We build pool equipment for a large brand house. It sells our machines under several labels and reopens the contract every year, so it compares us on returns and on how quickly its service partners turn a machine round. It now wants a cordless tracked pool cleaner for owners of private pools who don't want a hose or cable in the water.

The owner picks one of three programmes with a wet hand, drops the machine in and leaves it. It must sink and land on its tracks, scrub and filter the floor and the walls by itself, and show its state in light that can be read from the pool's edge. Afterwards it is lifted out by one handle, still full of water, and the dirt is emptied without tools. It lives in chlorinated water and lies in the sun between runs.

Service partners must be able to change tracks, brush surfaces and filter without opening any sealed space. The battery must be replaceable.

| Need | Target or limit |
|---|---|
| Volume | 20,000 a year |
| Length × width × height | at most 530 × 440 × 250 mm |
| Mass, dry | at most 9 kg |
| Depth and sealing | 2.5 m, IP68; sealed spaces pass a leak test at 0.5 bar |
| Running | 2 hours on a charge, at 60 W |
| Charger (supplied) | 29.4 V, 3 A, for a 25.9 V battery; two-pin plug for an M16 panel socket |
| Travel speed | at least 10 m/min |
| Water filtered | at least 12 m³/h |
| Dirt held | at least 3.5 litres, 2 kg wet; grains of 0.2 mm stay in |
| Surfaces | floor and upright walls |
| Lifting, full of water | 180 N on the machine's handle, 60 N on the dirt container |
| Safety | a 12 mm test finger can't reach the turning pump |

## Design

**What the pool asks for**

Water at 2.5 m presses with 0.25 bar; the leak test doubles that. Two hours at 60 W take 120 Wh. A 29.4 V charger means seven lithium-ion cells in series (7 × 4.2 V). Two strings give 25.9 V × 5.2 Ah = 135 Wh; one string would last about an hour.

**A machine under 9 kg that still sinks**

1. *Flooded hull, dry box.* A sealed hull is the obvious alternative. But a hull of roughly 270 × 300 × 160 mm holds some 10 litres besides the box, and would need about 10 kg of ballast. So water fills the hull, and motors, battery and main board sit in a dry box with a mouth of 216 × 110 mm.
2. *Trim by foam.* Six floats under the shell's deck and the top panel bring the weight in water to an estimated 4.7 N and raise the centre of buoyancy above the centre of mass, so that it lands upright.

**From the floor to the jet**

3. *Pump behind the filter.* A pump ahead of the filter would chop leaves and jam on twigs. Here water enters a 160 × 30 mm intake, passes a flap into the basket, leaves through 180 micron mesh and reaches the pump without leaves or twigs. The hull below the deck is therefore on the suction side, and the shell seats on a lip of the chassis. The basket's inlet stands about 0.3 mm clear round the chassis' riser, where grains of 0.2 mm would slip past the mesh. A silicone lip round the riser closes that gap: it leans out into the inlet's flared mouth, which presses it down by 1.2 mm. It pushes the basket up with an estimated 3 N, which the lid's ribs take, and lets go as soon as the basket rises, so the basket is no harder to pull out.
4. *Axial impeller, thrown upward.* At 2,800 rpm the blades of the 70 mm impeller would screw forward at 1.3 to 1.5 m/s. 15 m³/h needs 1.15 m/s through the duct's ring (72 mm outside, 24 mm inside). The estimated torque is 0.12 N m plus 0.03 for the seals, against a rated 0.16. Thirty fins under the impeller stand at most 6 mm apart. The tip of a test finger is 4 mm thick at its end and widens by 37°, so it goes in 1.4 + (3 − 1.9) / tan 18.5° = 4.7 mm, and the blades begin 10 mm above the duct's mouth. Between 18 fins, 11 mm apart, it would go in 12 mm. The 12 more fins quicken the water between them from 1.3 to 1.5 m/s, which takes 0.28 kPa of the pump's 6, or about 2% of the flow. The grille's slots are 5 mm wide.
5. *Basket out of the top.* The outlet panel stands ahead of the lid, so goose-neck arms turn on pins under that panel, 30 mm ahead of the lid's edge.

**Two tracks and a brush in one nose**

6. *One motor a side for track and brush.* A gear motor on the wheel's axis loses: its 18 mm radius and the brush's 48 mm need 66 mm between axes, and there are 45. A third motor for the brush would add another sealed shaft. Instead each front wheel has an 80-tooth ring gear of module 1.5. One 20-tooth pinion drives it, and a second takes power to that side's brush half.
   - Motor: 1.1 N m × 4 = 4.4 N m, taken as 4 after losses. Allowing 0.4 N m for a brush half (1.6 at the wheel) leaves 2.4 N m / 0.069 m = 35 N a track.
   - Teeth: the 5.5 N m peak puts 92 N on the 60 mm pitch radius; 92 / (7.2 × 1.5 × 0.32) = 27 MPa in the acetal pinion.
   - The drive pinion floats in a bush of the track frame and takes torque from the motor's cross pin through a fork, so a flexing box doesn't load the gears.
7. *Stub axles in front, a through axle behind.* A front through axle would pass 45 mm from the brush's axis, inside its 48 mm. The track is moulded 0.7% short: 42 × 3.5 mm × 25 MPa × 0.0073 = 27 N in each run. Ribs fan out from the stub's boss to hold it square.
8. *Brush faster than the track.* The fins' tips run at 0.55 m/s while the machine moves at 0.2, so they wipe the floor at 0.35 m/s and sweep dirt back toward the intake. The silicone wrap slides endwise onto its core, with a bead in a groove along each edge.

**Electrics that stay dry**

9. *Screwed lid.* A welded box would seal well but bury the battery. At 0.5 bar the lid lifts with 222 × 116 × 0.05 = 1,290 N, or 107 N for each of twelve screws. Buttresses stand under the screws. Each motor shaft has two lip seals.
10. *No switch through a wall.* A sealed push button adds a moving seal. A slider carries a magnet over three Hall switches in a clear, welded pod; no magnet seen means "off". The pod also holds the status lights. Two range sensors in the visor and a gyro on the main board steer.
11. *Two leads leave the box*, for charger and pod, on differently coded M12 plugs that can't be swapped. Sensor leads are potted into the pod.

**Making**

- The hard plastic pieces are injection moulded at this volume, with draft; their screw bosses are cored.
- ASA for shell, top panel, lid, handle and side panels, which lie in the sun; ABS for chassis, track frames and basket; PC-ABS for box and box lid.
- Acetal for wheels, gears and bushes, which run wet without grease. Wheels and gears are fed at the centre, so that they shrink round.
- Glass-filled nylon for impeller and hinge arms; TPU for the endless tracks; silicone or EPDM for wrap, flaps, skirt, riser lip and gasket.
- Axles and brush shafts are turned from 316 bar. Mesh, inlet flap and battery pad are die-cut.
- Bought: motors, battery, seals, plugs, socket, relief valve, sensors and screws. Thread-forming screws come in two sizes, 3.9 × 13 and 2.9 × 9.5.

**Assembly and service**

1. Fit motors, seals and battery to the box; build pump and board into its lid; close it and test for leaks.
2. Stretch the lip onto the chassis' riser; screw the box into the chassis from below.
3. Build lid, shell and top panel as one unit; fix it with six screws from below.
4. Connect both plugs through the basket's opening.
5. Add rear cross member, brush halves, track frames, rear axle, pinions, wheels and side panels.
6. Stretch the tracks on last, over the side panels; drop in the basket.

**Check against the brief**

| Target | Verdict |
|---|---|
| 20,000 a year | moulding suits it; not costed |
| Size | met: 476 × 395 × 221 mm |
| 9 kg | estimate 7.9 kg; to be weighed |
| 2.5 m, IP68, 0.5 bar | to be tested, on the welded pod as well as the box |
| 2 h at 60 W | 135 / 60 = 2.2 h when new; to be tested. The pump's shaft alone takes 0.15 × 293 = 44 W, and a pack faded to 80% gives 1.8 h. The brush halves add 2 × 0.4 × 11.5 = 9 W, which leaves 7 W for tracks, electronics and all losses. The pump motor alone loses 8 W at 85% efficiency, so 60 W is missed on paper: a larger pack or a leaner pump has to be settled before release |
| Charger | met: M16 two-pin socket |
| 10 m/min | 27.5 rpm × 432 mm = 11.9 m/min without slip; slip to be tested, as the machine weighs so little in water |
| 12 m³/h | estimate 14.7, as the closer fins take 2% of 15; to be tested |
| Dirt held | volume met: about 4 litres; 2 kg to be tested |
| 0.2 mm grains | to be tested: the mesh has 0.18 mm, and the lip closes the gap round the riser. If the basket lifts by the 0.5 mm that the lid's ribs allow, the lip is still pressed by 1.2 − 0.5 = 0.7 mm |
| Floor | to be tested |
| Upright walls | missed on paper: 4.08 kg/s × 1.02 m/s = 4.2 N of jet must hold 4.7 N, a friction coefficient of 1.1. At 0.6 it must weigh 2.2 N less, which takes about 0.26 litres more foam, and a full basket makes it worse. The floats must grow by a little more, since that only just holds it, but the empty machine must still sink: their size has to be set by weighing it in water. This costs grip on the floor; the buyer has to say with how much dirt it must still climb, as the pump motor can't drive a much stronger jet |
| Lands upright | to be tested |
| 180 N on the handle | estimate 16 to 19 MPa, against 22 for a lasting load; to be tested |
| 60 N on the basket | 60 × 221 / 4 / 158 = 21 MPa in the bail's bar; a limit for its ABS has still to be set; to be tested |
| 12 mm finger | gaps of 6 mm at most stop its tapered tip 4.7 mm in, and the blades are 10 mm away; to be tested |
| Service, battery | met: tracks, wraps and basket lie outside the sealed spaces, and the battery under a screwed lid. But a new brush wrap means stripping that side's wheels and frame; that has to be timed, and the buyer asked whether it is quick enough |
| Programmes, wet hand | three and "off" on one slider; to be tried |
| Light seen from the edge | not shown: its brightness through water in sunshine has to be worked out |
| Emptying without tools | met: latch, bail and basket cover work by hand |

Other weak spots: the pump motor has only 6% torque in hand, on an estimate: the load has to be measured before release, and a stronger motor fitted if it is higher. Hung by its handle, nose down, the hull keeps some water until it is set down. The latch spring is 304 wire, and will pit before the 316 parts, so it must change to 316. Acetal ages in chlorinated water, so the life of gears and bushes has to be tested. Visor and light bars (PC), latch button and slider (acetal), tracks (TPU), chassis and cross member (ABS) lie in the sun too, and need UV-stabilised grades.

The model that follows doesn't yet have the larger floats, the larger pack or leaner pump, or the 316 spring. Floats and power hold up its release, because walls and two hours at 60 W are in your brief.

design.py (build123d, millimetres) builds the pieces and their assembly, and ends with product, the parts list, where each made piece names the folder of its shop programs. Its other words: bodies: what moves as one, the first standing still; joins: how the copies of a body hold; joints: a tree, each at 0 in the pose drawn; stops: copies that meet at the end of a range; couples: gears, screws, belts and cables; followers: pushed along until they touch; rolls: how it runs on the floor; springs: their two ends; cables: drawn only; order: each copy with the way it comes from, and how far; show: about six seconds of the product at work; along: threaded on before the wire is fixed; limbs: a latch, tab or flap that bends as part of its piece; yearly: how many are made in a year; spec: the ratings, loads, sizes and flows of such a product; drives: what moves each axis; tools: tool points with their payload. Part 1 of 4:

FILE: design.py
"""Cordless tracked pool cleaner. x: to the robot's left, y: rearward from the front axle, z: up."""

import functools
import math

from build123d import *


# Mouldings and their screws
WALL, DRAFT, FINE, SEAM = 2.5, 1, 0.6, 0.3  # FINE: draft of ribs, bosses and bores
BIG, BIG_LONG, BIG_PILOT, BIG_CLEAR, BIG_BOSS = 3.9, 13, 3.1, 4.3, 8  # thread-forming screw 3.9 x 13
SMALL, SMALL_LONG, SMALL_PILOT, SMALL_CLEAR, SMALL_BOSS = 2.9, 9.5, 2.3, 3.2, 6.2  # 2.9 x 9.5
BIG_LOOSE, SPIGOT_PLAY = 5, 1.2  # of several screwed spigots one is close, one slotted, and the rest have this room
SIDES = (1, -1)  # left, right


def pairs(*points):
    """Each point on the left, and its twin on the right."""
    return [(side * x, *rest) for x, *rest in points for side in SIDES]


def polar(r, angle, x=0, y=0):
    return x + r * math.cos(math.radians(angle)), y + r * math.sin(math.radians(angle))


# Tracks and wheels
TRACK_X, TRACK_W, BAND = 168, 42, 3.5  # middle plane, width, thickness
TRACK_PITCH, TRACK_TEETH, TOOTH_H = 8, 130, 2.4
TREADS, TREAD_H, TREAD_W = 72, 2, 6
FRONT_GROOVES, REAR_GROOVES = 54, 33
FRONT_R, REAR_R = (n * TRACK_PITCH / math.tau for n in (FRONT_GROOVES, REAR_GROOVES))  # to the middle of the band
FRONT_Z, REAR_Z = (r + BAND / 2 + TREAD_H for r in (FRONT_R, REAR_R))
REAR_Y = 344
SPAN = math.hypot(REAR_Y, FRONT_Z - REAR_Z)
TILT = math.degrees(math.atan2(FRONT_Z - REAR_Z, REAR_Y))
TRACK_SHORT = 3.8  # the track is moulded for axles so much closer: stretched by 0.7%, each run pulls with 27 N
TRACK_RUN = REAR_Y - TRACK_SHORT
TRACK_SPAN, TRACK_TILT = math.hypot(TRACK_RUN, FRONT_Z - REAR_Z), math.degrees(math.atan2(FRONT_Z - REAR_Z, TRACK_RUN))
WHEEL_HALF, FLANGE_Z, WEB_Z, WEB_T = 17.5, 15, -9.5, 3  # from the track's middle plane; flange and frame guide the track by its teeth
HUB_D, HUB_BORE, HUB_OUT, WEB_ROUND = 20, 13, 14, 1.5  # the hub runs outward from the web
BUSH_KEY, BUSH_TIGHT = (2, 3), 0.24  # width and length of the key under a bush's flange; its interference
AXLE_D, AXLE_TAP, AXLE_TAP_DEEP, AXLE_DRILL_DEEP = 10, 5, 10.5, 14
AXLE_IN, AXLE_OUT = 147.5, 184
BUSH_D, BUSH_LONG, BUSH_DEEP, BUSH_FLANGE, RUN = 14, 7.2, 7.5, 1.5, 0.2  # RUN: play of a moulded bearing

# Gears: a ring in each front wheel, one pinion from the motor and one to the brush
MODULE, RING_TEETH, PINION_TEETH, BACKLASH, FACE = 1.5, 80, 20, 0.25, 7.4
RATIO = RING_TEETH / PINION_TEETH
MESH = MODULE * (RING_TEETH - PINION_TEETH) / 2
DRIVE_ANGLE, BRUSH_ANGLE = 10, 213
DRIVE_Y, DRIVE_Z = polar(MESH, DRIVE_ANGLE, 0, FRONT_Z)
BRUSH_Y, BRUSH_Z = polar(MESH, BRUSH_ANGLE, 0, FRONT_Z)
PINION_X, PINION_HUB, PINION_NECK, PINION_BUSH_D = 123, 16, 27.3, 20
KEY_D, KEY_FLAT, KEY_LONG, KEY_TAP, KEY_TAP_DEEP, KEY_DRILL_DEEP = 10, 3.5, 11, 4, 8.5, 12  # D end; the flat from the axis
PINION_WEB, PINION_HOLE, THRUST = 3, 4.5, 0.4  # THRUST: the ring that keeps the teeth off the wheel's web
FORK, FORK_PLAY = 8, 0.4  # depth of the drive pinion's slot for the cross pin, and its play on pin and shaft

# Brush
BRUSH_R, FINS, LEAVES, SLIT = 48, 20, 6, 2.6  # as moulded, the fins reach the floor; stretched on its core, the wrap presses them on it by WRAP_TIGHT
BRUSH_IN, BRUSH_OUT = 1.8, 137  # faces of the two discs of one half
DISC_R, DISC_T, DISC_DISH, DISC_HUB = 33, 3, 14, 12
CORE_R, CORE_BORE, WRAP_T = 28, 25.5, 2.5
CORE_LONG = BRUSH_OUT - BRUSH_IN - 2 * DISC_T
BEAD_X, BEAD_Y, BEAD_D, BEAD_NECK = 4.2, 23, 5, 2  # a keyhole bead on each edge of the wrap
RIDGE_W, RIDGE_Y, WRAP_TIGHT = 18, 18.3, 0.7  # the ridge in the core that holds their grooves; the wrap is stretched on
JOURNAL_D, JOURNAL_X, CLIP_D, CLIP_T = 6, 1, 5, 0.7  # groove for a DIN 6799 5 clip
HANGER_T, HANGER_HALF, HANGER_SCREWS = 2.6, 13.5, pairs((10, 30))

# Rear cross member: the chassis' floor runs on round it, and it flares into a cone at each end
BEAM_Y, BEAM_R, BEAM_WALL, BEAM_FRONT, BEAM_SLOPES = 331, 30, 2.8, 296, (6, 1)  # centre and radius of its back; top and bottom open toward the chassis
BEAM_FLUTES, BEAM_FLUTE = 23, (5, 0.3)  # width and depth
CONE_R, CONE = 38.6, [(92, 0), (98, 0.03), (104, 0.15), (113, 0.43), (122, 0.72), (131, 1)]  # x, and how far the section has grown into the circle round the rear axle
BEAM_SPIGOT, BEAM_PEG, BEAM_PEG_Y, BEAM_PLAY = (15.6, 7), 5, 318, 0.3  # each frame holds it by a spigot round the axle and a peg

# Track frames and side panels
FRAME_X, FRAME_RIM, FRAME_RADII = 141, 146.5, (66.3, 39.6)
FRAME_SEAT, FRAME_SCREWS = 149, [(32, 40), (268, 70), (8, 118), (150, 95), (150, 32)]  # close, slotted, and three with room
AXLE_RIBS, AXLE_RIB_TOP = [(36, 87.5), (8.5, 145), (-16, 149), (-45, 39)], 156  # angle and reach, from the front axle to the upper skid and three screw cups
RIM_ROOM, PINION_ROOM = (56, 70), 36  # the ribs are low between these radii, and within this diameter round the drive pinion
SKID_X, SKID_T, SKID_GAP, SKID_ENDS, SKID_RAMP = 160, 2.2, 1, (44, 313), (14, 3)  # rails behind both runs of the track
PANEL_X, PANEL_RADII, PANEL_H, PANEL_ROOF = 186.5, (64.6, 37.6), 10.5, 2.6
DISH_R, SPOKES, CAP_R, CAP_TOP = 59, 3, 19, 6.5
PANEL_SCREW, PANEL_POST = 238, 172  # along the line of the axles, and where panel and frame meet
PANEL_SCREW_AT, KEYHOLE = polar(PANEL_SCREW, -TILT, 0, FRONT_Z), 9  # the panel slides rearward by KEYHOLE, and the washer on its post hooks behind the frame
POST_END = PANEL_POST - WALL - RUN

# Outlines seen from above: z, front, rear, half width, front and rear corner radius
NOSE_BOW, TAIL_BOW, SIDE_BOW, WAIST = 700, 700, 4000, 150
FLOOR_Z, RIM_Z = 14, 151
TUB = [(FLOOR_Z, -62, 309, 137.5, 48, 30), (RIM_Z, -66, 328, 140, 49, 33)]
SKIN = [(126, -73, 335, 146.5, 54, 37), (152, -71, 333.5, 145.5, 54, 38), (178, -54, 331, 141, 56, 41), (204, -30, 328, 132, 58, 44), (230, -4, 325, 121, 58, 44)]
LID = (210, -16, 323, 123, 54, 41)
HANDLE_Z = 172  # the handle's lower edge
HANDLE = [(HANDLE_Z, 100, 381.5, 143, 20, 65), (186, 100, 375, 139, 20, 68), (200, 100, 366.5, 130.5, 20, 70)]
HAND_HOLE = [(170, 0, 358.5, 122.9, 20, 62), (205, 0, 362, 124, 20, 64)]
GRIP_SEAT = [(170, 0, 362.8, 125.2, 20, 64.5), (205, 0, 363.2, 125.6, 20, 64.9)]  # the two faces of the handle's inner web
HANDLE_WEB = [(170, 0, 366.2, 127.6, 20, 67), (205, 0, 366.9, 129.6, 20, 67.7)]

# Chassis
CHIN = [(-68, 143.5), (-60.5, 135), (-56, 114), (-43.6, 96)]  # on the middle line; it bows like the nose
ARCH_R, CHIN_BLEND = 52.5, 12  # round the brush
FLUTE_FROM, FLUTE_PITCH, FLUTE_Z = 156, 8, 78
SHELL_SCREWS = pairs((102, -2), (119, 165), (119, 260))  # a driver passes behind the brush's core
INTAKE_Y, INTAKE, RISER_Z = 200, (160, 30), 42
SKIRT_Y, SKIRT_XS, SKIRT_LONG = INTAKE_Y + 25, (-80, 0, 80), 200  # behind the intake; ahead of it the floor is clear
RISER_LIP, LIP_TIGHT, LIP_SQUEEZE = (2.2, 25, 29), 0.4, 1.2  # thickness of its foot, and heights of its knee and edge; the basket presses it down by LIP_SQUEEZE
DRAINS, DRAIN_SCREW, DRAIN_SLOT = pairs((108, 44)), (20, -20), (9, 22)  # at the floor's front end, which is lowest as it hangs by its handle
FLOOR_RIBS, FLOOR_ROUND, LEDGE = (160, 240), 1.3, 1.6  # LEDGE: the step in the shell that seats on the chassis' lip

# Shell and what sits on it
DOME_R, DOME_Y, DOME_TOP, SHOULDER = 1800, 65, 215, 6
HEM_Z, HEM_SLOPE, HEM_BEVEL, DECK_Z = 144.5, 1.9, 1, 177  # the lower edge over the front axle
CREASE_FROM, CREASE_H = 185, 0.9  # the handle's lower edge runs on along the flank, and fades
BROW, VISOR_Z, VISOR_END, VISOR_CORNER, WELL_FRONT = 5, 182.5, 70, 10, -42  # BROW: the visor's top below the dome
BAR_Z, BAR_SLOPE, BAR_END = 199, 2, 107.5  # the bar's lower edge over the front axle
BAR_CENTRE, BAR_WAY, BAR_FIRST, BAR_PITCH, BAR_BLOCK, BAR_BLOCKS, BAR_START = (70, 30), -35, -25, 12.8, 9.2, 6, 87
LENS_HALF, LENS_Z = 72, 203.5
FACET, FACET_DEEP, VISOR_BEVEL = ((60, 186), (LENS_HALF, LENS_Z + 1)), 0.6, 1.3  # the sunk middle of the visor: half width and height of its corners
BAR_GATE = (132, 105.5)  # under the tail of each corner bar, over a vent
RIM_VENTS, VENT = pairs((128.5, 100), (BAR_GATE[0] - 0.6, BAR_GATE[1] - 0.2)), 3  # let the air out of the hollow rim
SENSORS, SENSOR_Y, SENSOR_NOSE, SENSOR_WELL = pairs((55, 196)), -25, 9, 12
VISOR_SCREWS, VISOR_GATE = [(0, -36), *pairs((79, -29.5))], (10, -38.5)  # the gate's pad stands over a drain hole in the deck
LID_Y, LID_GAP, CROWN, CROWN_H = 130, 1, (76, 70), 1.5
PLATEAU, PLATEAU_H = (14, 144, 66, 84, 28), 3  # front, rear, half widths there, corner radius
GRILLE, GRILLE_H = (51, 133, 62, 68, 15), 6
SLOTS, SLOT_PITCH, SLOT_W, SLOT_BEVEL = 11, 10.8, 5, 1
PANEL_SCREWS = pairs((95, 30), (100, 123))  # the rear pair takes the open lid's stop
SLIDER_Y, SLIDER_Z, SLIDER_STEP, MODES, KNOB = 34, 215, 9, 4, (26, 10.4)
SLIDER_RUN = SLIDER_STEP * (MODES - 1)
SURROUND, SURROUND_DEEP = (66, 21), 0.5
RACK_Y, FINGER, NOTCH_DEEP, PRELOAD = 23, 16, 1, 0.4  # detent of the slider: the rack's face, and the finger's length; 6 N to move it
CARRIER = (SLIDER_RUN + 38, 12)
HANDLE_Y, HANDLE_TOP, HANDLE_ROUND, INSERT_Y, GRIP_ROUND, NECK_Y = 264, (199.5, 197.5), 2.5, 302, 7.5, 298
HANDLE_SCREWS, FOOT_T, HANDLE_WALL, HANDLE_ROOF = pairs((116, 246), (113.5, 287)), 5, 3.6, (195.5, 191.8)
HANDLE_RIBS, HANDLE_RIB, HANDLE_FAN = range(26, 155, 8), 2.2, (0, 250, 0)  # angles and thickness of the ribs, and the point they fan out from
SOCKET_Y, SOCKET_Z, SOCKET_X, SOCKET_WALL, SOCKET_D = 96, 163, 146.8, 4.3, 16
SOCKET_BOSS = [(13.5, 0), (16.5, 4), (25, 11)]  # radius, and depth behind its face
HINGE_X, HINGE_Y, HINGE_Z, HINGE_PIN, ARM_T, LID_OPEN = 110, 100, 202.5, 4, 3.8, 100
NECK_R, ARM_SCREWS, ARM_SEAT, ARM_FOOT = (32.5, 43.5), (150, 168), 199, (16.4, 3)  # goose neck
ARM_POCKETS, ARM_POCKET, ARM_POCKET_Z = pairs((HINGE_X, HINGE_Y + 11.5)), (ARM_T + 1.4, 51), 158
LATCH, LATCH_Z, LATCH_RUN = (304, 368, 28, 72, 6), 190, 4.5  # the button ends flush with the wall behind the lid
LATCH_DISH, LATCH_DISH_Y, LATCH_DISH_DEEP = (48, 8), 316, 1.6  # a finger draws the button rearward by its dish, and lifts the lid by the edge that then stands out
LATCH_POSTS, BOLT_Y, BOLT_W, BOLT_NOSE, SPRING_Y, SPRING_Z = pairs((17, 311.5)), 306, 16, 3, 319.5, 184
LID_RESTS, LID_LEGS, LID_RIB_Y = pairs((70, 308)), pairs((90, 190)), 291  # on the deck, and over the basket
NOSE_FLOATS, NOSE_FLOAT = pairs((52, -17)), (80, 46, 20)
SIDE_FLOATS, SIDE_FLOAT = pairs((120.5, 208)), (22, 68, 105)
DECK_FLOAT, DECK_FLOAT_Y = (40, 81, 27), 18.5  # from the top panel's front boss
FLOAT_NECK = 13  # the six floats leave it a weight of 4.7 N in water, and keep it upright as it sinks
POD_Y, POD, POD_WALL, POD_SCREWS, POD_GLAND, POD_GATE = 12, (80, 66, 26), 2, pairs((46, 30)), (0, 6), (0, 25)
SWITCH_BOARD, SWITCH_BOARD_Z, SWITCH_SCREWS = (73, 16), 197.5, pairs((32.5, SLIDER_Y))
SWITCH_PLUG_X, LIGHT_PLUG_Z = 15, 193
LIGHT_BOARD, LIGHT_BOARD_Y, LIGHT_BOARD_Z, BOARD_T = (74, 23), -12, 190.5, 1.6
SENSOR_WAY, POT_X, POTTING, LEAD_D = (10, 190), 45.5, (6.5, 5), 3.5  # a sensor's lead is potted into each side of the pod
SENSOR_PLUG_X = 22

# Motor box
BOX_Y, BOX, BOX_CORNER, BOX_WALL, BOX_Z, BOX_TOP = 78.5, (216, 110), 5, 3, 27, 121  # BOX: the mouth
BOX_FLOOR, BOX_FLANGE, BOX_SCREW_OFF, BOX_SCREW_XS = BOX_Z + BOX_WALL, 16, 9, (-106, -53, 0, 53, 106)
BOX_SCREWS = [(x, BOX_Y + way * (BOX[1] / 2 + BOX_SCREW_OFF)) for x in BOX_SCREW_XS for way in SIDES] + pairs((BOX[0] / 2 + BOX_SCREW_OFF, BOX_Y))
BOX_FEET, BOX_RIBS = pairs((70, 42), (94, 114)), (-82, -48, -24, 0, 24, 48, 82)
BUTTRESS_T, BUTTRESS = 3, [(BOX_TOP - 1, 15), (88, 13), (55, 4.8), (35, 2.6)]  # a rib down the wall under each screw: heights, and its reach from the mouth there
BOX_LID_RIB, BOX_LIP, BOX_LIP_PLAY = (2.2, 11), (2.2, 11), 0.5  # thickness and height of the lid's cross ribs, and of the lip that keeps its edge straight between the screws
BOX_PAD, BOX_PAD_H, BOX_PAD_OFF = (14, 18), 1.2, 6  # a pad under each screw's head reaches in over the lip
GASKET_OFF, GASKET, GROOVE = 3, (2.3, 3.7), (3.6, 2.8)  # silicone of 50 Shore A
MOTOR_X, MOTOR_D, MOTOR_LONG, MOTOR_SHAFT, MOTOR_SHAFT_LONG, MOTOR_PCD = 107, 36, 84, 8, 25, 28  # its face is screwed to the end wall
MOTOR_SEAT, PILOT_H, CROSS_X, CROSS_D, CROSS_LONG = 111.5, 2, 127, 3, 14
DRIVE_SEAL, PUMP_SEAL = (16, 5), (22, 7)  # outside and width of the DIN 3760 seals, two on each shaft; each motor's pilot has its seals' diameter
BATTERY_Y, BATTERY, CELL_D, CELLS, PAD_T = 96.7, (132, 67, 38), 18.8, 7, 3  # it lifts straight out behind the motors
CLAMP_SCREWS, CLAMP_SEAT = pairs((78, BATTERY_Y)), 44
PUMP_Y, PUMP_Z, PUMP_D, PUMP_LONG, PUMP_PCD, PUMP_SHAFT, PUMP_FLAT = 92, 143, 52, 64, 42, 8, 3
IMPELLER_Z, IMPELLER_D, IMPELLER_HUB, IMPELLER_KEY, BLADES, SHAFT_CLEAR = 166, 70, 24, 12, 4, 4.3
BLADE_ROOT, BLADE_TIP = (13, 24), (26, 8)  # chord and angle: 15 m3/h at 2800 rpm and 0.12 N m; the seals take 0.03 more
BLADE_T, BLADE_EDGE = 2, 0.5  # thickness in the middle and at both edges
DUCT_R, DUCT_Z, VANE_Z, DUCT_SEAT, DUCT_TRAY, VANES = 36, 160, 188, 200, (120, 88, 20), 5
DUCT_POSTS, DUCT_POST, DUCT_FLOAT = pairs((66.5, PUMP_Y)), 4, 1.3  # the duct floats on the deck, and the guard centres it on the pump
GUARD_FINS, GUARD_Z = 30, 166.5  # at most 6 apart: a test finger's tip stops well short of the blades
BOX_PORTS, GLAND_D = pairs((92, 114), (92, 78)), 12  # M12 x 1.5; charger, pod, water probe, relief valve
PLUG_WAY, PLUG_SEAT, PLUG_BOOT = -90, 7, (22, 17)  # where the plugs' leads leave; PLUG_BOOT: length and height
MAIN_BOARD, MAIN_BOARD_Z, MAIN_BOARD_SCREWS, PUMP_WAY = (156, 98), 110.6, pairs((72, 34), (72, 120)), PUMP_D + 3
PLUGS = {"battery": (38, 119), "pump": (-42, 119), "left motor": (42, 77), "right motor": (-42, 77), "charger": (68, 104), "pod": (-68, 88), "probe": (68, 72)}

# Filter basket
BASKET_Y, BASKET, BASKET_CORNER, BASKET_Z, BASKET_WALL = 224.5, (212, 147), 13, 27, 2
BASKET_FLANGE, REBATE, FLARE = 2.7, 1.5, (4.5, 6)  # it hangs on the deck by its flange; the chimney's mouth flares by so much, so high
COVER_Z, COVER_TOP = DECK_Z + BASKET_WALL, DECK_Z + 2 * BASKET_WALL
TONGUES, TONGUE_W = (-60, 60), 20
LEAF, LEAF_LEAN, BARB_Z, BARB = (20, 1.6, 24), 3, 16, 1.2  # the cover's latch: width, thickness and height of its leaf; 8 N opens it
AIR_Y, AIR_HOLE, AIR_PITCH = 24, 8, 14  # three holes in the cover, behind its middle, let the basket's air out under a flap
BAIL_Z, BAIL_H, BAIL_REACH, BAIL_BAR, BAIL_LEG, BAIL_PIN = 186.5, 8, 57, 12, 3, (4, 10)
WINDOW_ROWS, WINDOW_H, WINDOW_BAR, WINDOW_COLUMNS = (74, 131), 51, 6, (4, 3)
MESH_T, MESH_LONG = 0.3, (182, 117)
CHIMNEY_Z, FLAP_Y, FLAP_XS, FLAP = 62, INTAKE_Y - 13, (-65, 0, 65), (166, 38, 1.5)


def spots(points, d, plane):
    with BuildSketch(plane) as sketch:
        with Locations(*points):
            Circle(d / 2)
    return sketch.sketch


def lean(height, angle=FINE):
    return abs(height) * math.tan(math.radians(angle))


def bosses(points, d, root, tip, plane=Plane.XY, mode=Mode.ADD, draft=FINE):
    """Round drafted bosses, d across at the tip; subtracted, they are wells with their mouth at root."""
    way = plane.z_dir * math.copysign(1, tip - root)
    add([Solid.make_cone(d / 2 + lean(tip - root, draft), d / 2, abs(tip - root), Plane(plane.from_local_coords((*p, root)), z_dir=way)) for p in points], mode=mode)


def holes(points, d, start, end, plane=Plane.XY):
    extrude(spots(points, d, plane.offset(start)), end - start, mode=Mode.SUBTRACT)


def pilots(points, d, mouth, floor, plane=Plane.XY):
    """Cored holes for thread-forming screws, d across where the thread bites."""
    bosses(points, d - 2 * lean(abs(floor - mouth) - 5), mouth, floor, plane, Mode.SUBTRACT)


def oblong(points, size, z, corner=0, plane=Plane.XY):
    with BuildSketch(plane.offset(z)) as sketch:
        with Locations(*points):
            RectangleRounded(*size, corner) if corner else Rectangle(*size)
    return sketch.sketch


def pads(points, size, root, tip, corner=0, draft=FINE, plane=Plane.XY, mode=Mode.ADD):
    """Ribs, pads and (subtracted) pockets: size at root, narrowing toward tip."""
    less = lean(tip - root, draft)
    narrow = (size[0] - 2 * less, size[1] - 2 * less)
    add([Solid.make_loft([oblong([p], size, root, corner, plane).wire(), oblong([p], narrow, tip, corner and corner - less, plane).wire()], ruled=True)
         if corner else Solid.make_wedge(size[0], abs(tip - root), size[1], less, less, size[0] - less, size[1] - less, wedge_plane(plane, p, size, root, tip)) for p in points], mode=mode)


def sockets(points, d, mouth, floor, plane=Plane.XY):
    """Wells for a pattern of spigots: the first fits closely, the second is a slot that points at it, and the rest have room."""
    close, slotted, *rest = points
    wide, way = d + 2 * lean(floor - mouth), plane.from_local_coords(close) - plane.from_local_coords(slotted)
    bosses([close], d, mouth, floor, plane, Mode.SUBTRACT)
    pads([(0, 0)], (wide + SPIGOT_PLAY, wide), mouth, floor, corner=wide / 2 - 0.2, plane=Plane(plane.from_local_coords(slotted), x_dir=way, z_dir=plane.z_dir), mode=Mode.SUBTRACT)
    bosses(rest, d + SPIGOT_PLAY, mouth, floor, plane, Mode.SUBTRACT)


def wedge_plane(plane, point, size, root, tip):
    way = math.copysign(1, tip - root)
    return Plane(plane.from_local_coords((point[0] - size[0] / 2, point[1] + way * size[1] / 2, root)), x_dir=plane.x_dir, z_dir=plane.y_dir * -way)


def outline(points, plane):
    """A closed outline; a third number rounds that corner."""
    with BuildSketch(plane) as sketch:
        with BuildLine():
            Polyline(*(p[:2] for p in points), close=True)
        make_face()
        for x, y, r in (p for p in points if len(p) == 3):
            fillet(vertices().sort_by_distance((x, y))[0], r)
    return sketch.sketch


def turned(profile, mode=Mode.ADD, at=(0, 0, 0)):
    """A profile of (radius, height) revolved about z."""
    revolve(outline(profile, Plane(at, x_dir=(1, 0, 0), z_dir=(0, -1, 0))), Axis(at, (0, 0, 1)), mode=mode)


def across(profile, mode, half=200):
    """A side view of (y, z) run through the whole width."""
    extrude(outline(profile, Plane.YZ.offset(-half)), 2 * half, dir=(1, 0, 0), mode=mode)


def above(z):
    return Plane.XY.offset(z)


def d_hole(d, flat, mouth, floor, draft=0):
    with BuildSketch(above(floor)) as key:
        Circle(d / 2)
        with Locations((0, flat)):
            Rectangle(d, d, align=(Align.CENTER, Align.MIN), mode=Mode.SUBTRACT)
    narrow = key.sketch.face()
    wider = narrow.scale(1 + lean(floor - mouth, draft) / flat, about=(0, 0, floor)).moved(Pos(0, 0, mouth - floor))
    loft([narrow, wider], ruled=True, mode=Mode.SUBTRACT) if draft else extrude(key.sketch, mouth - floor, mode=Mode.SUBTRACT)


def teardrop(front, rear, plane, span=SPAN):
    """The outline round both axles, along the plane's x."""
    slant = math.degrees(math.acos((front - rear) / span))
    with BuildSketch(plane) as sketch:
        with BuildLine():
            ThreePointArc(polar(front, slant), (-front, 0), polar(front, -slant))
            Line(polar(front, -slant), polar(rear, -slant, span))
            ThreePointArc(polar(rear, -slant, span), (span + rear, 0), polar(rear, slant, span))
            Line(polar(rear, slant, span), polar(front, slant))
        make_face()
    return sketch.sketch


def gear_outline(teeth, root, tip, thickness, plane):
    """Involute teeth of 20 degrees, the first on the x axis; thickness on the pitch circle."""
    pitch = MODULE * teeth / 2
    base = pitch * math.cos(math.radians(20))
    roll = lambda r: math.tan(math.acos(min(base / r, 1))) - math.acos(min(base / r, 1))
    half = lambda r: math.degrees(thickness / 2 / pitch + roll(pitch) - roll(r))
    foot, edges = max(root, base), []
    for k in range(teeth):
        at = 360 * k / teeth
        for way in SIDES:
            edges.append(Edge.make_three_point_arc(*(polar(r, at + way * half(r)) for r in (foot, pitch, tip))))
            if foot > root:
                edges.append(Edge.make_line(*(polar(r, at + way * half(r)) for r in (root, foot))))
        edges.append(Edge.make_line(polar(tip, at - half(tip)), polar(tip, at + half(tip))))
        edges.append(Edge.make_line(polar(root, at + half(root)), polar(root, at + 360 / teeth - half(root))))
    face = Face(Wire(edges))
    return plane * (face if face.normal_at().Z > 0 else -face)


def plan(z, front, rear, half, front_corner, rear_corner, less=0):
    """An outline seen from above: four bows and four corners, set in by less."""
    with BuildSketch(above(z)) as sketch:
        with Locations((0, front + NOSE_BOW)):
            Circle(NOSE_BOW - less)
        with Locations((0, rear - TAIL_BOW)):
            Circle(TAIL_BOW - less, mode=Mode.INTERSECT)
        for side in SIDES:
            with Locations(Location((side * (half - SIDE_BOW), WAIST), 90)):
                Circle(SIDE_BOW - less, mode=Mode.INTERSECT)
        fillet([v for v in sketch.vertices() if v.Y < WAIST], front_corner - less)
        fillet([v for v in sketch.vertices() if v.Y > WAIST], rear_corner - less)
    return sketch.sketch


def row_at(rows, z):
    share = (z - rows[0][0]) / (rows[1][0] - rows[0][0])
    return [a + share * (b - a) for a, b in zip(*rows)]


def walls(rows, low, high, less=0):
    """The straight-sided body through two outlines, from low to high."""
    return Solid.make_loft([plan(*row_at(rows, z), less).wire() for z in (low, high)], ruled=True)


def lid_prism(less, flare, low=DECK_Z, high=230, front=LID[1]):
    """The lid's outline stood up; flare is the draft by which it widens upward."""
    return Solid.make_loft([plan(z, front, *LID[2:], less - math.tan(math.radians(flare)) * (z - LID[0])).wire() for z in (low, high)], ruled=True)


def trapezoid(front, rear, front_half, rear_half, corner, z, less=0):
    with BuildSketch(above(z)) as sketch:
        Polygon((less - front_half, front + less), (front_half - less, front + less), (rear_half - less, rear - less), (less - rear_half, rear - less), align=None)
        fillet(sketch.vertices(), corner - less)
    return sketch.sketch


def mound(shape, low, high, slope, less=0):
    """A rounded trapezoid whose sides lean in by slope (mm a mm) as they rise from low."""
    return Solid.make_loft([trapezoid(*shape, z, less + slope * (z - low)).wire() for z in (low, high)], ruled=True)


@functools.cache
def dome(depth=0):
    """All that lies depth or more under the top surface."""
    ball = Solid.make_sphere(DOME_R - depth, Plane((0, DOME_Y, DOME_TOP - DOME_R), x_dir=(0, 0, -1), z_dir=(1, 0, 0)))
    return (Solid.make_box(340 - depth, 480 - depth, 150, Plane((depth / 2 - 170, depth / 2 - 105, 100 + depth))) & ball).solid()


def dome_z(x, y, depth=0):
    return DOME_TOP - DOME_R + math.sqrt((DOME_R - depth) ** 2 - x * x - (y - DOME_Y) ** 2)


@functools.cache
def flanks(depth=0):
    """The shell's side surface, depth inside it; the nose leans back, so it is set in further."""
    return Solid.make_loft([plan(z, front + depth * 0.3 * (z > RIM_Z + 1), *rest, depth * 1.04).wire() for z, front, *rest in SKIN])


@functools.cache
def skin():
    with BuildPart() as form:
        add(flanks())
        add(dome(), mode=Mode.INTERSECT)
        fillet(form.faces().filter_by(GeomType.SPHERE).edges(), SHOULDER)
    return form.part


HEM, SILL = (Plane((0, 0, z), x_dir=(1, 0, 0), z_dir=(0, lean(1, slope), 1)) for z, slope in ((HEM_Z, HEM_SLOPE), (BAR_Z, BAR_SLOPE)))


def sill(y, more=0):
    """A point of the side view on the bar's lower edge, or more above it."""
    return y, BAR_Z - y * lean(1, BAR_SLOPE) + more


# Running gear


def round_track(count):
    """Even places along the middle of the band, y outward; the first lies at the very front."""
    bend, run = 90 + TRACK_TILT, TRACK_RUN
    front, rear = math.radians(bend) * FRONT_R, math.radians(180 - bend) * REAR_R
    half, places = front + run + rear, []
    for k in range(count):
        s = 2 * half * k / count
        way, s = (1, s) if s <= half else (-1, 2 * half - s)
        if s < front:
            out = 180 - math.degrees(s / FRONT_R)
            x, y = polar(FRONT_R, out)
        elif s < front + run:
            out = 180 - bend
            x, y = polar(s - front, out - 90, *polar(FRONT_R, out))
        else:
            out = math.degrees((half - s) / REAR_R)
            x, y = polar(REAR_R, out, TRACK_SPAN)
        places.append(Location((x, way * y), way * out - 90))
    return places


def make_track():
    """Polyurethane of 85 Shore A, at its moulded length: the wheels stretch it."""
    w, top, tip = TREAD_W / 2, BAND / 2 + TREAD_H, -BAND / 2 - TOOTH_H
    with BuildPart() as track:
        with BuildSketch(above(-TRACK_W / 2)):
            add(teardrop(FRONT_R + BAND / 2, REAR_R + BAND / 2, Plane.XY, TRACK_SPAN))
            with Locations(*round_track(TREADS)):  # double ribs
                Polygon((-w, 1), (w, 1), (w - 0.6, top), (w - 1.9, top), (0, top - 0.9), (1.9 - w, top), (0.6 - w, top), align=None)
            add(teardrop(FRONT_R - BAND / 2, REAR_R - BAND / 2, Plane.XY, TRACK_SPAN), mode=Mode.SUBTRACT)
        extrude(amount=TRACK_W)
        with BuildSketch(above(0.5 - TRACK_W / 2)):
            with Locations(*round_track(TRACK_TEETH)):
                Polygon((-2.1, -1.2), (-1.2, tip), (1.2, tip), (2.1, -1.2), align=None)
        extrude(amount=FLANGE_Z + TRACK_W / 2 - 1.1)
    return track.part


def grooved(r, grooves, z, less):
    """A wheel's rim with the grooves for the track's teeth."""
    points = []
    for k in range(grooves):
        for wide, deep in ((-2.3, 0), (-1.45, TOOTH_H + 0.2), (1.45, TOOTH_H + 0.2), (2.3, 0)):
            at = r - deep - less
            points.append((*polar(at, 360 * k / grooves + math.degrees((wide + math.copysign(0.75 * less, wide)) / at)), z))
    return Wire.make_polygon(points)


def keyways(points, d, mouth, way, plane=Plane.XY, mode=Mode.SUBTRACT):
    """The notch for a bush's key, on the +x side of its seat."""
    pads([(x + d / 2, y) for x, y in points], (2.2, BUSH_KEY[0] + 0.3), mouth, mouth + way * BUSH_KEY[1], plane=plane, mode=mode)


def wheel(r, grooves, ring):
    r -= BAND / 2
    bore, web_top, seat, inner_seat = r - TOOTH_H - 3.1, WEB_Z + WEB_T, HUB_OUT - BUSH_DEEP, WEB_Z + BUSH_DEEP
    with BuildPart() as part:
        add(Solid.make_loft([grooved(r, grooves, FLANGE_Z, 0.02), grooved(r, grooves, -WHEEL_HALF, 0.02 + lean(WHEEL_HALF + FLANGE_Z))], ruled=True))
        turned([(0, FLANGE_Z), (r, FLANGE_Z), (r, WHEEL_HALF), (0, WHEEL_HALF)])
        turned([(0, web_top), (bore, web_top, WEB_ROUND), (bore + lean(WHEEL_HALF - web_top, DRAFT), WHEEL_HALF), (0, WHEEL_HALF)], Mode.SUBTRACT)
        if ring:
            pitch = MODULE * RING_TEETH / 2
            extrude(gear_outline(RING_TEETH, pitch - 0.9 * MODULE, pitch + 1.2 * MODULE, (math.pi * MODULE + BACKLASH) / 2, above(WEB_Z)), -WHEEL_HALF, mode=Mode.SUBTRACT, clean=False)
        else:
            turned([(0, WEB_Z), (bore, WEB_Z, WEB_ROUND), (bore + lean(WHEEL_HALF + WEB_Z), -WHEEL_HALF), (0, -WHEEL_HALF)], Mode.SUBTRACT)
        with BuildPart(mode=Mode.PRIVATE) as hub:
            turned([(0, web_top - 1), (HUB_D, web_top - 1), (HUB_D, web_top), (HUB_D / 2 + lean(HUB_OUT - web_top, DRAFT), web_top, WEB_ROUND), (HUB_D / 2, HUB_OUT), (0, HUB_OUT)])
            for k in range(6):  # spokes, with a drain hole between each two, clear of the pinions
                pads([((bore + HUB_D / 2) / 2, 0)], (bore - HUB_D / 2 + 2.2, 2.2), web_top, HUB_OUT - 3.5, plane=Plane.XY.rotated((0, 0, 60 * k)))
        add(hub.part, clean=False)
        with BuildPart(mode=Mode.PRIVATE) as ways:
            extrude(spots([polar(21, 30 + 60 * k) for k in range(6)], 13, above(WEB_Z)), WEB_T)
            turned([(0, WEB_Z), (BUSH_D / 2, WEB_Z), (BUSH_D / 2, inner_seat), (HUB_BORE / 2, inner_seat), (HUB_BORE / 2, inner_seat + WEB_T), (HUB_BORE / 2 + 0.2, seat), (BUSH_D / 2, seat), (BUSH_D / 2, HUB_OUT), (0, HUB_OUT)])
            keyways([(0, 0)], BUSH_D, WEB_Z, 1, mode=Mode.ADD)
            keyways([(0, 0)], BUSH_D, HUB_OUT, -1, mode=Mode.ADD)
        add(ways.part, mode=Mode.SUBTRACT, clean=False)
    return part.part


def make_front_wheel():
    return wheel(FRONT_R, FRONT_GROOVES, ring=True)


def make_rear_wheel():
    return wheel(REAR_R, REAR_GROOVES, ring=False)


def bush(bore, outside):
    """The flange stands on z = 0; pressing it in closes the bore to size. Its key keeps it from turning, and the piece that runs on its flange keeps it in."""
    r, out, rim = (bore + 0.6 * BUSH_TIGHT) / 2, (outside + BUSH_TIGHT) / 2, outside / 2 + 2
    with BuildPart() as part:
        turned([(r, BUSH_FLANGE - 0.4), (r + 0.4, BUSH_FLANGE), (rim, BUSH_FLANGE), (rim, 0), (out, 0), (out - 0.04, 0.5 - BUSH_LONG), (out - 0.5, -BUSH_LONG), (r + 0.4, -BUSH_LONG), (r, 0.4 - BUSH_LONG)])
        pads([(outside / 2, 0)], (1.7, BUSH_KEY[0]), 0, 0.3 - BUSH_KEY[1])
    return part.part


def make_wheel_bush():
    return bush(AXLE_D + RUN, BUSH_D)


def make_pinion_bush():
    return bush(PINION_HUB + 2 * RUN, PINION_BUSH_D)  # room to line up with its shaft


def pinion_body():
    pitch, top = MODULE * PINION_TEETH / 2, PINION_NECK + FACE
    with BuildPart() as pinion:
        turned([(0, 0), (PINION_HUB / 2 - 0.8, 0), (PINION_HUB / 2 - 0.4, 0.6), (PINION_HUB / 2 - 0.08, PINION_NECK - BUSH_DEEP), (PINION_HUB / 2, PINION_NECK), (0, PINION_NECK)])
        extrude(gear_outline(PINION_TEETH, pitch - 1.25 * MODULE, pitch + MODULE, (math.pi * MODULE - BACKLASH) / 2, above(PINION_NECK)), FACE)
        bosses([(0, 0)], 25, top, top + THRUST, draft=30)
        bosses([(0, 0)], 21, top + THRUST, PINION_NECK + 3, mode=Mode.SUBTRACT)
        turned([(0, KEY_LONG + PINION_WEB), (4.6, KEY_LONG + PINION_WEB), (5, top), (0, top)], Mode.SUBTRACT)
        holes([(0, 0)], PINION_HOLE, 0, top)
    return pinion.part


def make_pinion():
    with BuildPart() as pinion:
        add(pinion_body())
        d_hole(KEY_D + 0.02, KEY_FLAT + 0.01, 0, KEY_LONG, FINE)
    return pinion.part


def make_drive_pinion():
    """It floats between its bush and the wheel, and its fork takes the motor's cross pin, so the box may shift and flex."""
    bore, slot = (MOTOR_SHAFT + FORK_PLAY) / 2, (CROSS_D + FORK_PLAY) / 2
    with BuildPart() as pinion:
        add(pinion_body())
        turned([(0, 0), (bore + 1, 0), (bore + 0.1, 1), (bore, KEY_LONG), (0, KEY_LONG)], Mode.SUBTRACT)
        fork = [(slot + 0.8, 0), (slot, 1), (slot - 0.08, FORK)]
        extrude(outline([*fork, *[(-x, z) for x, z in fork[::-1]]], Plane.XZ), PINION_HUB, both=True, mode=Mode.SUBTRACT)
    return pinion.part


def tapped(d, deep, drill_deep, z, way):
    """A blind thread from the face at z, with its tap drill and point."""
    core = {4: 3.3, 5: 4.2}[d] / 2
    turned([(r, z + way * h) for r, h in [(0, 0), (d / 2, 0), (d / 2, deep), (core, deep), (core, drill_deep), (0, drill_deep + 0.6 * core)]], Mode.SUBTRACT)


def flat(start, end):
    pads([(0, KEY_FLAT + KEY_D / 2)], (2 * KEY_D, KEY_D), start, end, draft=0, mode=Mode.SUBTRACT)


def axle(long):
    r = AXLE_D / 2
    with BuildPart() as part:
        turned([(0, 0), (r - 0.5, 0), (r, 0.5), (r, long - 0.5), (r - 0.5, long), (0, long)])
        tapped(AXLE_TAP, AXLE_TAP_DEEP, AXLE_DRILL_DEEP, 0, 1)
        tapped(AXLE_TAP, AXLE_TAP_DEEP, AXLE_DRILL_DEEP, long, -1)
    return part.part


def make_front_axle():
    return axle(AXLE_OUT - AXLE_IN)


def make_rear_axle():
    return axle(2 * AXLE_OUT)


BRUSH_SHAFT_LONG = PINION_X + KEY_LONG - JOURNAL_X
JOURNAL_LONG = BRUSH_IN + DISC_DISH - JOURNAL_X
BRUSH_FLATS = (JOURNAL_LONG + DISC_HUB, BRUSH_OUT - DISC_DISH - DISC_HUB - JOURNAL_X)  # shoulders for the two discs


def make_brush_shaft():
    r, pin, long, groove = KEY_D / 2, (JOURNAL_D - 0.1) / 2, BRUSH_SHAFT_LONG, JOURNAL_LONG - CLIP_T - 0.05
    with BuildPart() as shaft:
        turned([(0, 0), (pin - 0.5, 0), (pin, 0.5), (pin, groove), (CLIP_D / 2, groove), (CLIP_D / 2, JOURNAL_LONG), (r - 0.3, JOURNAL_LONG), (r, JOURNAL_LONG + 0.3), (r, long - 0.5), (r - 0.5, long), (0, long)])
        tapped(KEY_TAP, KEY_TAP_DEEP, KEY_DRILL_DEEP, long, -1)
        flat(0, BRUSH_FLATS[0])
        flat(BRUSH_FLATS[1], long)
    return shaft.part


def make_brush_disc():
    """The outer face lies on z = 0. A gap in the spigot takes the core's ridge."""
    spigot, hub, floor = CORE_BORE - 0.1, KEY_D / 2 + 2.6, -DISC_DISH - WALL
    with BuildPart() as disc:
        turned([(0, -DISC_DISH), (12, -DISC_DISH), (16, -1), (17, 0), (DISC_R - 1, 0), (DISC_R, -1), (DISC_R, -DISC_T), (spigot, -DISC_T), (spigot - 0.15, -10), (spigot - 0.6, -10.5), (spigot - 2, -10.5), (spigot - 2.2, -DISC_T),
                (18, -DISC_T), (13.9, floor), (hub + 0.15, floor), (hub, -DISC_DISH - DISC_HUB), (0, -DISC_DISH - DISC_HUB)])
        pads([(0, CORE_BORE - 2)], (RIDGE_W + 0.6, 7), -11, -DISC_T, mode=Mode.SUBTRACT)
        with BuildSketch():  # windows let the water out
            with PolarLocations(20.3, 6):
                SlotOverall(9, 3.6, rotation=90)
        extrude(amount=-DISC_T, mode=Mode.SUBTRACT)
        d_hole(KEY_D + 0.06, KEY_FLAT + 0.03, -DISC_DISH - DISC_HUB, -DISC_DISH)
    return disc.part


def notched(r, wide, floor, z):
    with BuildSketch(above(z)) as sketch:
        Circle(r)
        with Locations((0, floor)):
            Rectangle(wide, r, align=(Align.CENTER, Align.MIN), mode=Mode.SUBTRACT)
    return sketch.sketch


def keyhole(side, z, more=0):
    """The section of a bead and its neck."""
    with BuildSketch(above(z)) as sketch:
        with Locations((side * BEAD_X, BEAD_Y)):
            Circle(BEAD_D / 2 + more)
            Rectangle(BEAD_NECK + 2 * more, CORE_R + 1 - BEAD_Y, align=(Align.CENTER, Align.MIN))
    return sketch.sketch


def make_brush_core():
    """Two keyhole grooves hold the wrap's edges; the discs close their ends."""
    half = CORE_LONG / 2
    d = lean(half, 0.55)
    with BuildPart() as core:
        turned([(0, -half), (CORE_R - d / 2, -half), (CORE_R + d / 2, 0), (CORE_R - d / 2, half), (0, half)])
        for way in SIDES:
            loft([notched(CORE_BORE - d, RIDGE_W + 2 * d, RIDGE_Y - d, way * WALL / 2), notched(CORE_BORE, RIDGE_W, RIDGE_Y, way * half)], ruled=True, mode=Mode.SUBTRACT)
            for side in SIDES:
                loft([keyhole(side, 0, -0.1), keyhole(side, way * half, d - 0.1)], ruled=True, mode=Mode.SUBTRACT)
        holes([(0, 0)], KEY_D + 1, -WALL, WALL)
    return core.part


WRAP_HALF, WRAP_BACK, FIN_ROOT = CORE_LONG / 2 - 0.2, CORE_R - WRAP_TIGHT + WRAP_T, DISC_R + 1


def make_brush_wrap():
    """It is pushed on endwise, a bead in each groove of the core."""
    reach = WRAP_HALF + 2.6
    with BuildPart() as wrap:
        with BuildSketch():
            Circle(WRAP_BACK)
            with PolarLocations(0, FINS, start_angle=180 / FINS):
                Polygon((WRAP_BACK - 1, -1), (BRUSH_R, -0.5), (BRUSH_R, 0.5), (WRAP_BACK - 1, 1), align=None)
            Circle(WRAP_BACK - WRAP_T, mode=Mode.SUBTRACT)
            add([keyhole(side, 0) for side in SIDES])
            with Locations((0, WRAP_BACK - 1)):
                Rectangle(2 * BEAD_X - BEAD_NECK, 2 * WRAP_T + 1, mode=Mode.SUBTRACT)
        extrude(amount=reach, both=True)
        for way in SIDES:  # the fins reach out over the discs
            holes([(0, 0)], 2 * FIN_ROOT, way * WRAP_HALF, way * reach)
        with BuildSketch(Plane.XZ):
            with Locations((BRUSH_R, 0)):
                with GridLocations(0, 2 * reach / LEAVES, 1, LEAVES - 1):
                    Rectangle(2 * (BRUSH_R - FIN_ROOT - 1), SLIT)
        revolve(axis=Axis.Z, mode=Mode.SUBTRACT)
    return wrap.part


def make_brush_hanger():
    toe, foot = BRUSH_Y + ARCH_R, FLOOR_Z - 3
    with BuildPart() as hanger:
        across([(BRUSH_Y + 2, BRUSH_Z + 6), (toe - 2, 40), (toe - 1, FLOOR_Z), (24, FLOOR_Z), (24, foot - 4), (toe - 8, foot - 4), (BRUSH_Y - 3, BRUSH_Z - 5)], Mode.ADD, HANGER_T / 2)
        for way in SIDES:
            bosses([(BRUSH_Y, BRUSH_Z)], 12, 0, way * HANGER_HALF, Plane.YZ)
        pads([(0, 28)], (30, 20), FLOOR_Z, foot, corner=3, draft=0)
        holes([(BRUSH_Y, BRUSH_Z)], JOURNAL_D + 0.1, -HANGER_HALF, HANGER_HALF, Plane.YZ)
        for way in SIDES:
            bosses([(BRUSH_Y, BRUSH_Z)], JOURNAL_D + 0.2, way * HANGER_HALF, way * BUSH_DEEP, Plane.YZ, Mode.SUBTRACT)
        holes(HANGER_SCREWS, SMALL_CLEAR, foot, FLOOR_Z)
    return hanger.part


BEAM_END, BEAM_HOLES = FRAME_X - RUN, [(REAR_Y, BEAM_SPIGOT[0]), (BEAM_PEG_Y, BEAM_PEG)]


def beam_edge(x, grown=0, less=0):
    """The cross member's outline at x: top, round back and bottom."""
    y, r, (top, bottom) = BEAM_Y + grown * (REAR_Y - BEAM_Y), BEAM_R + grown * (CONE_R - BEAM_R) - less, BEAM_SLOPES
    arc = [polar(r, angle, y, REAR_Z) for angle in (90 - top, 0, bottom - 90)]
    ends = [(BEAM_FRONT - 5, z + way * lean(at - BEAM_FRONT + 5, slope)) for (at, z), way, slope in ((arc[0], 1, top), (arc[2], -1, bottom))]
    a, b, c, d, e = ((x, *point) for point in (ends[0], *arc, ends[1]))
    return [Edge.make_line(a, b), Edge.make_three_point_arc(b, c, d), Edge.make_line(d, e)]


def beam_form(less=0):
    """The cross member's outer body, or set in by less."""
    def section(x, grown):
        top, back, bottom = beam_edge(x, grown, less)
        return Wire([top, back, bottom, Edge.make_line(bottom @ 1, top @ 0)])

    (start, _), (end, _) = CONE[0], CONE[-1]
    with BuildPart() as form:
        add(Solid.make_loft([section(*row) for row in CONE]))
        extrude(Face(section(end, 1)), BEAM_END - end, dir=(1, 0, 0))
        mirror(about=Plane.YZ)
        extrude(Face(section(-start, 0)), 2 * start, dir=(1, 0, 0))
    return form.part


def beam_room():
    with BuildPart() as room:
        add(beam_form(BEAM_WALL))
        pads([(0, REAR_Z)], (2 * (BEAM_END - 2.2), 120), 10 - BEAM_FRONT, -400, plane=Plane.XZ, mode=Mode.INTERSECT)
    return room.part


def beam_seat():
    """The chassis' rear wall: the cross member lies on it below, and clears its flutes above."""
    return Solid.make_loft([plan(*row_at(TUB, z), -gap).wire() for z, gap in ((-15, -0.15), (110, 0.85))], ruled=True)


def make_rear_cross_member():
    """Open toward the chassis; the air leaves it at the top of both cones."""
    wide, deep = BEAM_FLUTE
    r, path = wide ** 2 / (8 * deep) + deep / 2, Wire(beam_edge(0))
    with BuildPart() as flute:
        with BuildSketch(Plane(path @ 0, x_dir=(1, 0, 0), z_dir=path % 0)):
            with Locations((0, deep - r)):
                Circle(r)
        sweep(path=path)
    with BuildPart() as beam:
        add(beam_form())
        with GridLocations(FLUTE_PITCH, 0, BEAM_FLUTES, 1):
            add(flute.part, mode=Mode.SUBTRACT)
        add(beam_room(), mode=Mode.SUBTRACT)
        split(bisect_by=Plane.XZ.offset(-BEAM_FRONT), keep=Keep.BOTTOM)
        add(beam_seat(), mode=Mode.SUBTRACT)
        for y, d in BEAM_HOLES:
            for side in SIDES:
                holes([(y, REAR_Z)], d + BEAM_PLAY, side * (BEAM_END - 5), side * BEAM_END, Plane.YZ)
    return beam.part


SIDE_VIEW = Plane((0, 0, FRONT_Z), x_dir=(0, REAR_Y, REAR_Z - FRONT_Z), z_dir=(1, 0, 0))  # x along the line of the axles
BUSH_SEAT = PINION_X + PINION_NECK - BUSH_FLANGE - 0.3
HUB_SEAT = TRACK_X + WEB_Z - BUSH_FLANGE - 0.2

def axle_ribs():
    """A fan of ribs keeps the front axle square against the track's pull. They dip under the wheel's rim and the drive pinion."""
    (inner, outer), start, top = RIM_ROOM, AXLE_D / 2, AXLE_RIB_TOP
    with BuildPart() as ribs:
        for angle, reach in AXLE_RIBS:
            pads([((start + reach) / 2, 0)], (reach - start, WALL), FRAME_X + WALL, top, plane=Plane.XY.rotated((0, 0, angle)))
        turned([(inner, FRAME_SEAT), (outer, FRAME_SEAT), (outer + 2, top), (inner - 2, top)], Mode.SUBTRACT)
        bosses([polar(MESH, DRIVE_ANGLE)], PINION_ROOM, top, BUSH_SEAT - SEAM, mode=Mode.SUBTRACT, draft=DRAFT)
    return Plane((0, 0, FRONT_Z), x_dir=(0, 1, 0), z_dir=(1, 0, 0)) * ribs.part


@functools.cache
def make_left_frame():
    (front, rear), face, spigot, side = FRAME_RADII, FRAME_X + WALL, FRAME_X - BEAM_SPIGOT[1], Plane.YZ
    front_axle, rear_axle, pinions = [(0, FRONT_Z)], [(REAR_Y, REAR_Z)], [(DRIVE_Y, DRIVE_Z), (BRUSH_Y, BRUSH_Z)]
    (start, end), (ramp, drop), skid = SKID_ENDS, SKID_RAMP, FRONT_R - BAND / 2 - TOOTH_H - SKID_GAP
    with BuildPart() as frame:
        loft([teardrop(front - k, rear - k, SIDE_VIEW.offset(x)) for x, k in ((FRAME_X, 0), (FRAME_RIM, 0.2))], ruled=True)
        loft([teardrop(front - k, rear - k, SIDE_VIEW.offset(x)) for x, k in ((face, WALL), (FRAME_RIM, WALL - 0.2))], ruled=True, mode=Mode.SUBTRACT)
        for way in SIDES:  # a skid behind each run of the track, with a ramp at both ends
            run = Plane((0, 0, FRONT_Z), x_dir=(0, *polar(1, (-way - 1) * TILT)), z_dir=(1, 0, 0))
            edge = [(start, skid - drop), (start + ramp, skid), (end - ramp, skid), (end, skid - drop)]
            back = [(at, out - SKID_T) for at, out in edge[::-1]]
            extrude(outline([(at, way * out) for at, out in (edge + back)[::-way]], run.offset(face)), SKID_X - face, taper=FINE)
            pads([((start + end) / 2, way * skid)], (end - start - 2 * ramp, 2), face, FRAME_RIM, plane=run)
        pads([(186, 0)], (226, 2.2), face, face + 14, plane=SIDE_VIEW)  # stiffening ribs between the wheels
        for at in (76, 185, 296):
            pads([(at, 0)], (2.2, 2 * (skid - SKID_T / 2 - lean(at, TILT))), face, face + 13, plane=SIDE_VIEW)
        with BuildPart():  # the arch over the brush runs on across the inner face
            bosses([(BRUSH_Y, BRUSH_Z)], 2 * ARCH_R - 0.8, FRAME_X, FRAME_X - WALL, side)
            bosses([(BRUSH_Y, BRUSH_Z)], 2 * ARCH_R - 4, FRAME_X - WALL, FRAME_X, side, Mode.SUBTRACT)
            extrude(teardrop(front - 1, rear - 1, SIDE_VIEW.offset(FRAME_X)), -WALL, mode=Mode.INTERSECT)
        add(axle_ribs())
        for angle in (50, 130, 270):
            pads([(34, 0)], (59, 2), face, FRAME_SEAT, plane=Plane((0, 0, FRONT_Z), x_dir=(0, *polar(1, angle)), z_dir=(1, 0, 0)))
        for angle in (60, 180, 300):
            pads([(21, 0)], (28, 2), face, FRAME_SEAT, plane=Plane((0, *rear_axle[0]), x_dir=(0, *polar(1, angle + 180 - TILT)), z_dir=(1, 0, 0)))
        for y, d in BEAM_HOLES:  # spigot and peg for the rear cross member, each with a lead-in
            bosses([(y, REAR_Z)], d, FRAME_X, spigot + 1, side)
            bosses([(y, REAR_Z)], d - 2 * lean(1, 30), spigot + 1, spigot, side, draft=30)
        bosses(rear_axle, BEAM_SPIGOT[0], face, HUB_SEAT, side)
        bosses(rear_axle, AXLE_D + 0.15, spigot, HUB_SEAT - 2.8, side, Mode.SUBTRACT)
        holes(rear_axle, AXLE_D + 0.1, spigot, HUB_SEAT, side)
        bosses(front_axle, 16, face, HUB_SEAT, side)
        bosses(front_axle, AXLE_D + 0.14, HUB_SEAT, AXLE_IN, side, Mode.SUBTRACT)
        bosses(front_axle, 10.6, FRAME_X, AXLE_IN - WALL, side, Mode.SUBTRACT)
        holes(front_axle, AXLE_TAP + 0.5, FRAME_X, AXLE_IN, side)
        bosses(pinions, PINION_BUSH_D + 2 * WALL, face, BUSH_SEAT, side)
        holes(pinions, PINION_BUSH_D, FRAME_X, BUSH_SEAT, side)
        keyways(pinions, PINION_BUSH_D, BUSH_SEAT, -1, side)
        for points, mouth, deep in ((pinions[:1], FRAME_X, 1), (pinions, BUSH_SEAT, -1)):  # lead-ins
            bosses(points, PINION_BUSH_D + 0.5, mouth, mouth + deep, side, Mode.SUBTRACT)
        bosses(pinions[1:], PINION_BUSH_D + 2.6, FRAME_X, PINION_X + SEAM, side)  # a sleeve reaches into the brush's disc, and takes its thrust
        bosses(pinions[1:], PINION_HUB + 1.5, PINION_X + SEAM, FRAME_X, side, Mode.SUBTRACT)
        bosses(FRAME_SCREWS, 14.6, face, FRAME_SEAT + WALL, side)  # cups
        sockets(FRAME_SCREWS, 9.2, FRAME_X, FRAME_SEAT, side)
        holes(FRAME_SCREWS, BIG_LOOSE, FRAME_SEAT, FRAME_SEAT + WALL, side)
        keyhole_at, slot = [(PANEL_SCREW - KEYHOLE / 2, 0)], BIG_BOSS + 2 * RUN  # the cup with the keyhole for the side panel
        pads(keyhole_at, (KEYHOLE + 18.4, 18.4), face, PANEL_POST, corner=9, plane=SIDE_VIEW)
        pads(keyhole_at, (KEYHOLE + 14, 14), FRAME_X, PANEL_POST - WALL, corner=6.8, plane=SIDE_VIEW, mode=Mode.SUBTRACT)
        pads(keyhole_at, (KEYHOLE + slot, slot), PANEL_POST, PANEL_POST - WALL, corner=4, plane=SIDE_VIEW, mode=Mode.SUBTRACT)
        holes([(PANEL_SCREW - KEYHOLE, 0)], 12.6, PANEL_POST - WALL, PANEL_POST, SIDE_VIEW)
    return frame.part


def make_right_frame():
    with BuildPart() as frame:
        add(make_left_frame())
        mirror(about=Plane.YZ, mode=Mode.REPLACE)
    return frame.part


def panel_form(less, low=0):
    """The side panel's outer body, or set in by less."""
    (front, rear), top, floor = PANEL_RADII, PANEL_H - less, 2.5 - less
    drop, rim = lean(80, PANEL_ROOF), DISH_R + 1.2 - 0.7 * less
    with BuildPart() as form:
        loft([teardrop(front - less - 0.05 * z, rear - less - 0.05 * z, above(z)) for z in (low, PANEL_H + 1)], ruled=True)
        across([(-80, low), (80, low), (80, top - drop), (0, top), (-80, top - drop)], Mode.INTERSECT, 450)
        roof = form.faces().filter_by(lambda f: f.normal_at().Z > 0.9)
        chamfer([e for e in roof.edges() if abs(e.center().Y) > 0.1], 1.6 - 0.4 * less)
        turned([(0, 5), (rim + 2, 5), (rim + 1.9, 7.5 - 0.7 * less), (rim, top + 0.4), (0, top + 0.4)])  # the dish's raised rim
        turned([(0, -less), (CAP_R + less, -less), (CAP_R + less + 0.1, 4.5 - less), (48 + 0.3 * less, floor), (51 + 0.6 * less, floor + 0.8), (DISH_R - 1.5 + 0.8 * less, top + 0.4), (DISH_R - 1.4 + 0.8 * less, top + 2), (0, top + 2)], Mode.SUBTRACT)
        for k in range(SPOKES):
            pads([(41, 0)], (36 - 2 * less, 12 - 2 * less), floor - 0.5, 7.4 - less, corner=5.8 - less, draft=26, plane=Plane.XY.rotated((0, 0, 180 + 360 * k / SPOKES)))
    return form.part


CAP_LEG, CAP_LEGS = 6, [Plane.XY.rotated((0, 0, 180 + 360 * k / SPOKES)) for k in range(SPOKES)]


def make_side_panel():
    """The skirt's edge lies on z = 0, x runs to the rear axle. The same piece serves both sides."""
    post = POST_END - PANEL_X
    with BuildPart() as panel:
        add(panel_form(0))
        turned([(0, -WALL), (CAP_R + WALL - 0.2, -WALL), (CAP_R + WALL - 0.1, 0), (0, 0)])
        add(panel_form(WALL, -4), mode=Mode.SUBTRACT)
        bosses([(PANEL_SCREW, 0)], BIG_BOSS, PANEL_H - 1, post)
        pads([(PANEL_SCREW, 0)], (1.6, 16), PANEL_H - WALL + 0.1, PANEL_POST - PANEL_X)  # stands on the frame's cup
        for at, tall in ((110, 108), (175, 98), (290, 80)):
            pads([(at, 0)], (1.5, tall - 6), PANEL_H - WALL + 0.1, 1)
        pilots([(PANEL_SCREW, 0)], BIG_PILOT, post, PANEL_H - WALL)
        holes([(0, 0)], AXLE_TAP + 0.5, -WALL, 0)
        for plane in CAP_LEGS:
            pads([(CAP_R - 1.6, 0)], (2.6, CAP_LEG + 0.6), 0, -WALL, plane=plane, mode=Mode.SUBTRACT)
    return panel.part


def make_hub_cap():
    """Three legs snap under the floor of the panel's recess; a blade in one of their slits prises it off."""
    r, catch = CAP_R - 0.1, -WALL - 0.1
    with BuildPart() as leg:
        profile = [(-2.9, 4.3), (-1.65, 4.3), (-1.55, catch - 1.8), (-0.8, catch - 1.8), (0.5, catch - 0.5), (0.5, catch), (-0.4, catch), (-0.5, 5.6), (-2.9, 5.9)]
        extrude(outline([(CAP_R + x, z) for x, z in profile], Plane.XZ), CAP_LEG, both=True)
        pads([(CAP_R, 0)], (8, CAP_LEG), catch - 1.8, CAP_TOP, mode=Mode.INTERSECT)
    with BuildPart() as cap:
        turned([(0, CAP_TOP + 0.6), (r - 1, CAP_TOP - 0.4), (r - 0.06, CAP_TOP - 1.4), (r, 0), (r - 1.6, 0), (r - 1.8, CAP_TOP - 2.3), (0, CAP_TOP - 1.4)])
        for plane in CAP_LEGS:
            pads([(CAP_R, 0)], (5.3, CAP_LEG + 2.2), CAP_TOP + 1, -1, plane=plane, mode=Mode.SUBTRACT)
            add(leg.part.moved(plane.location))
    return cap.part
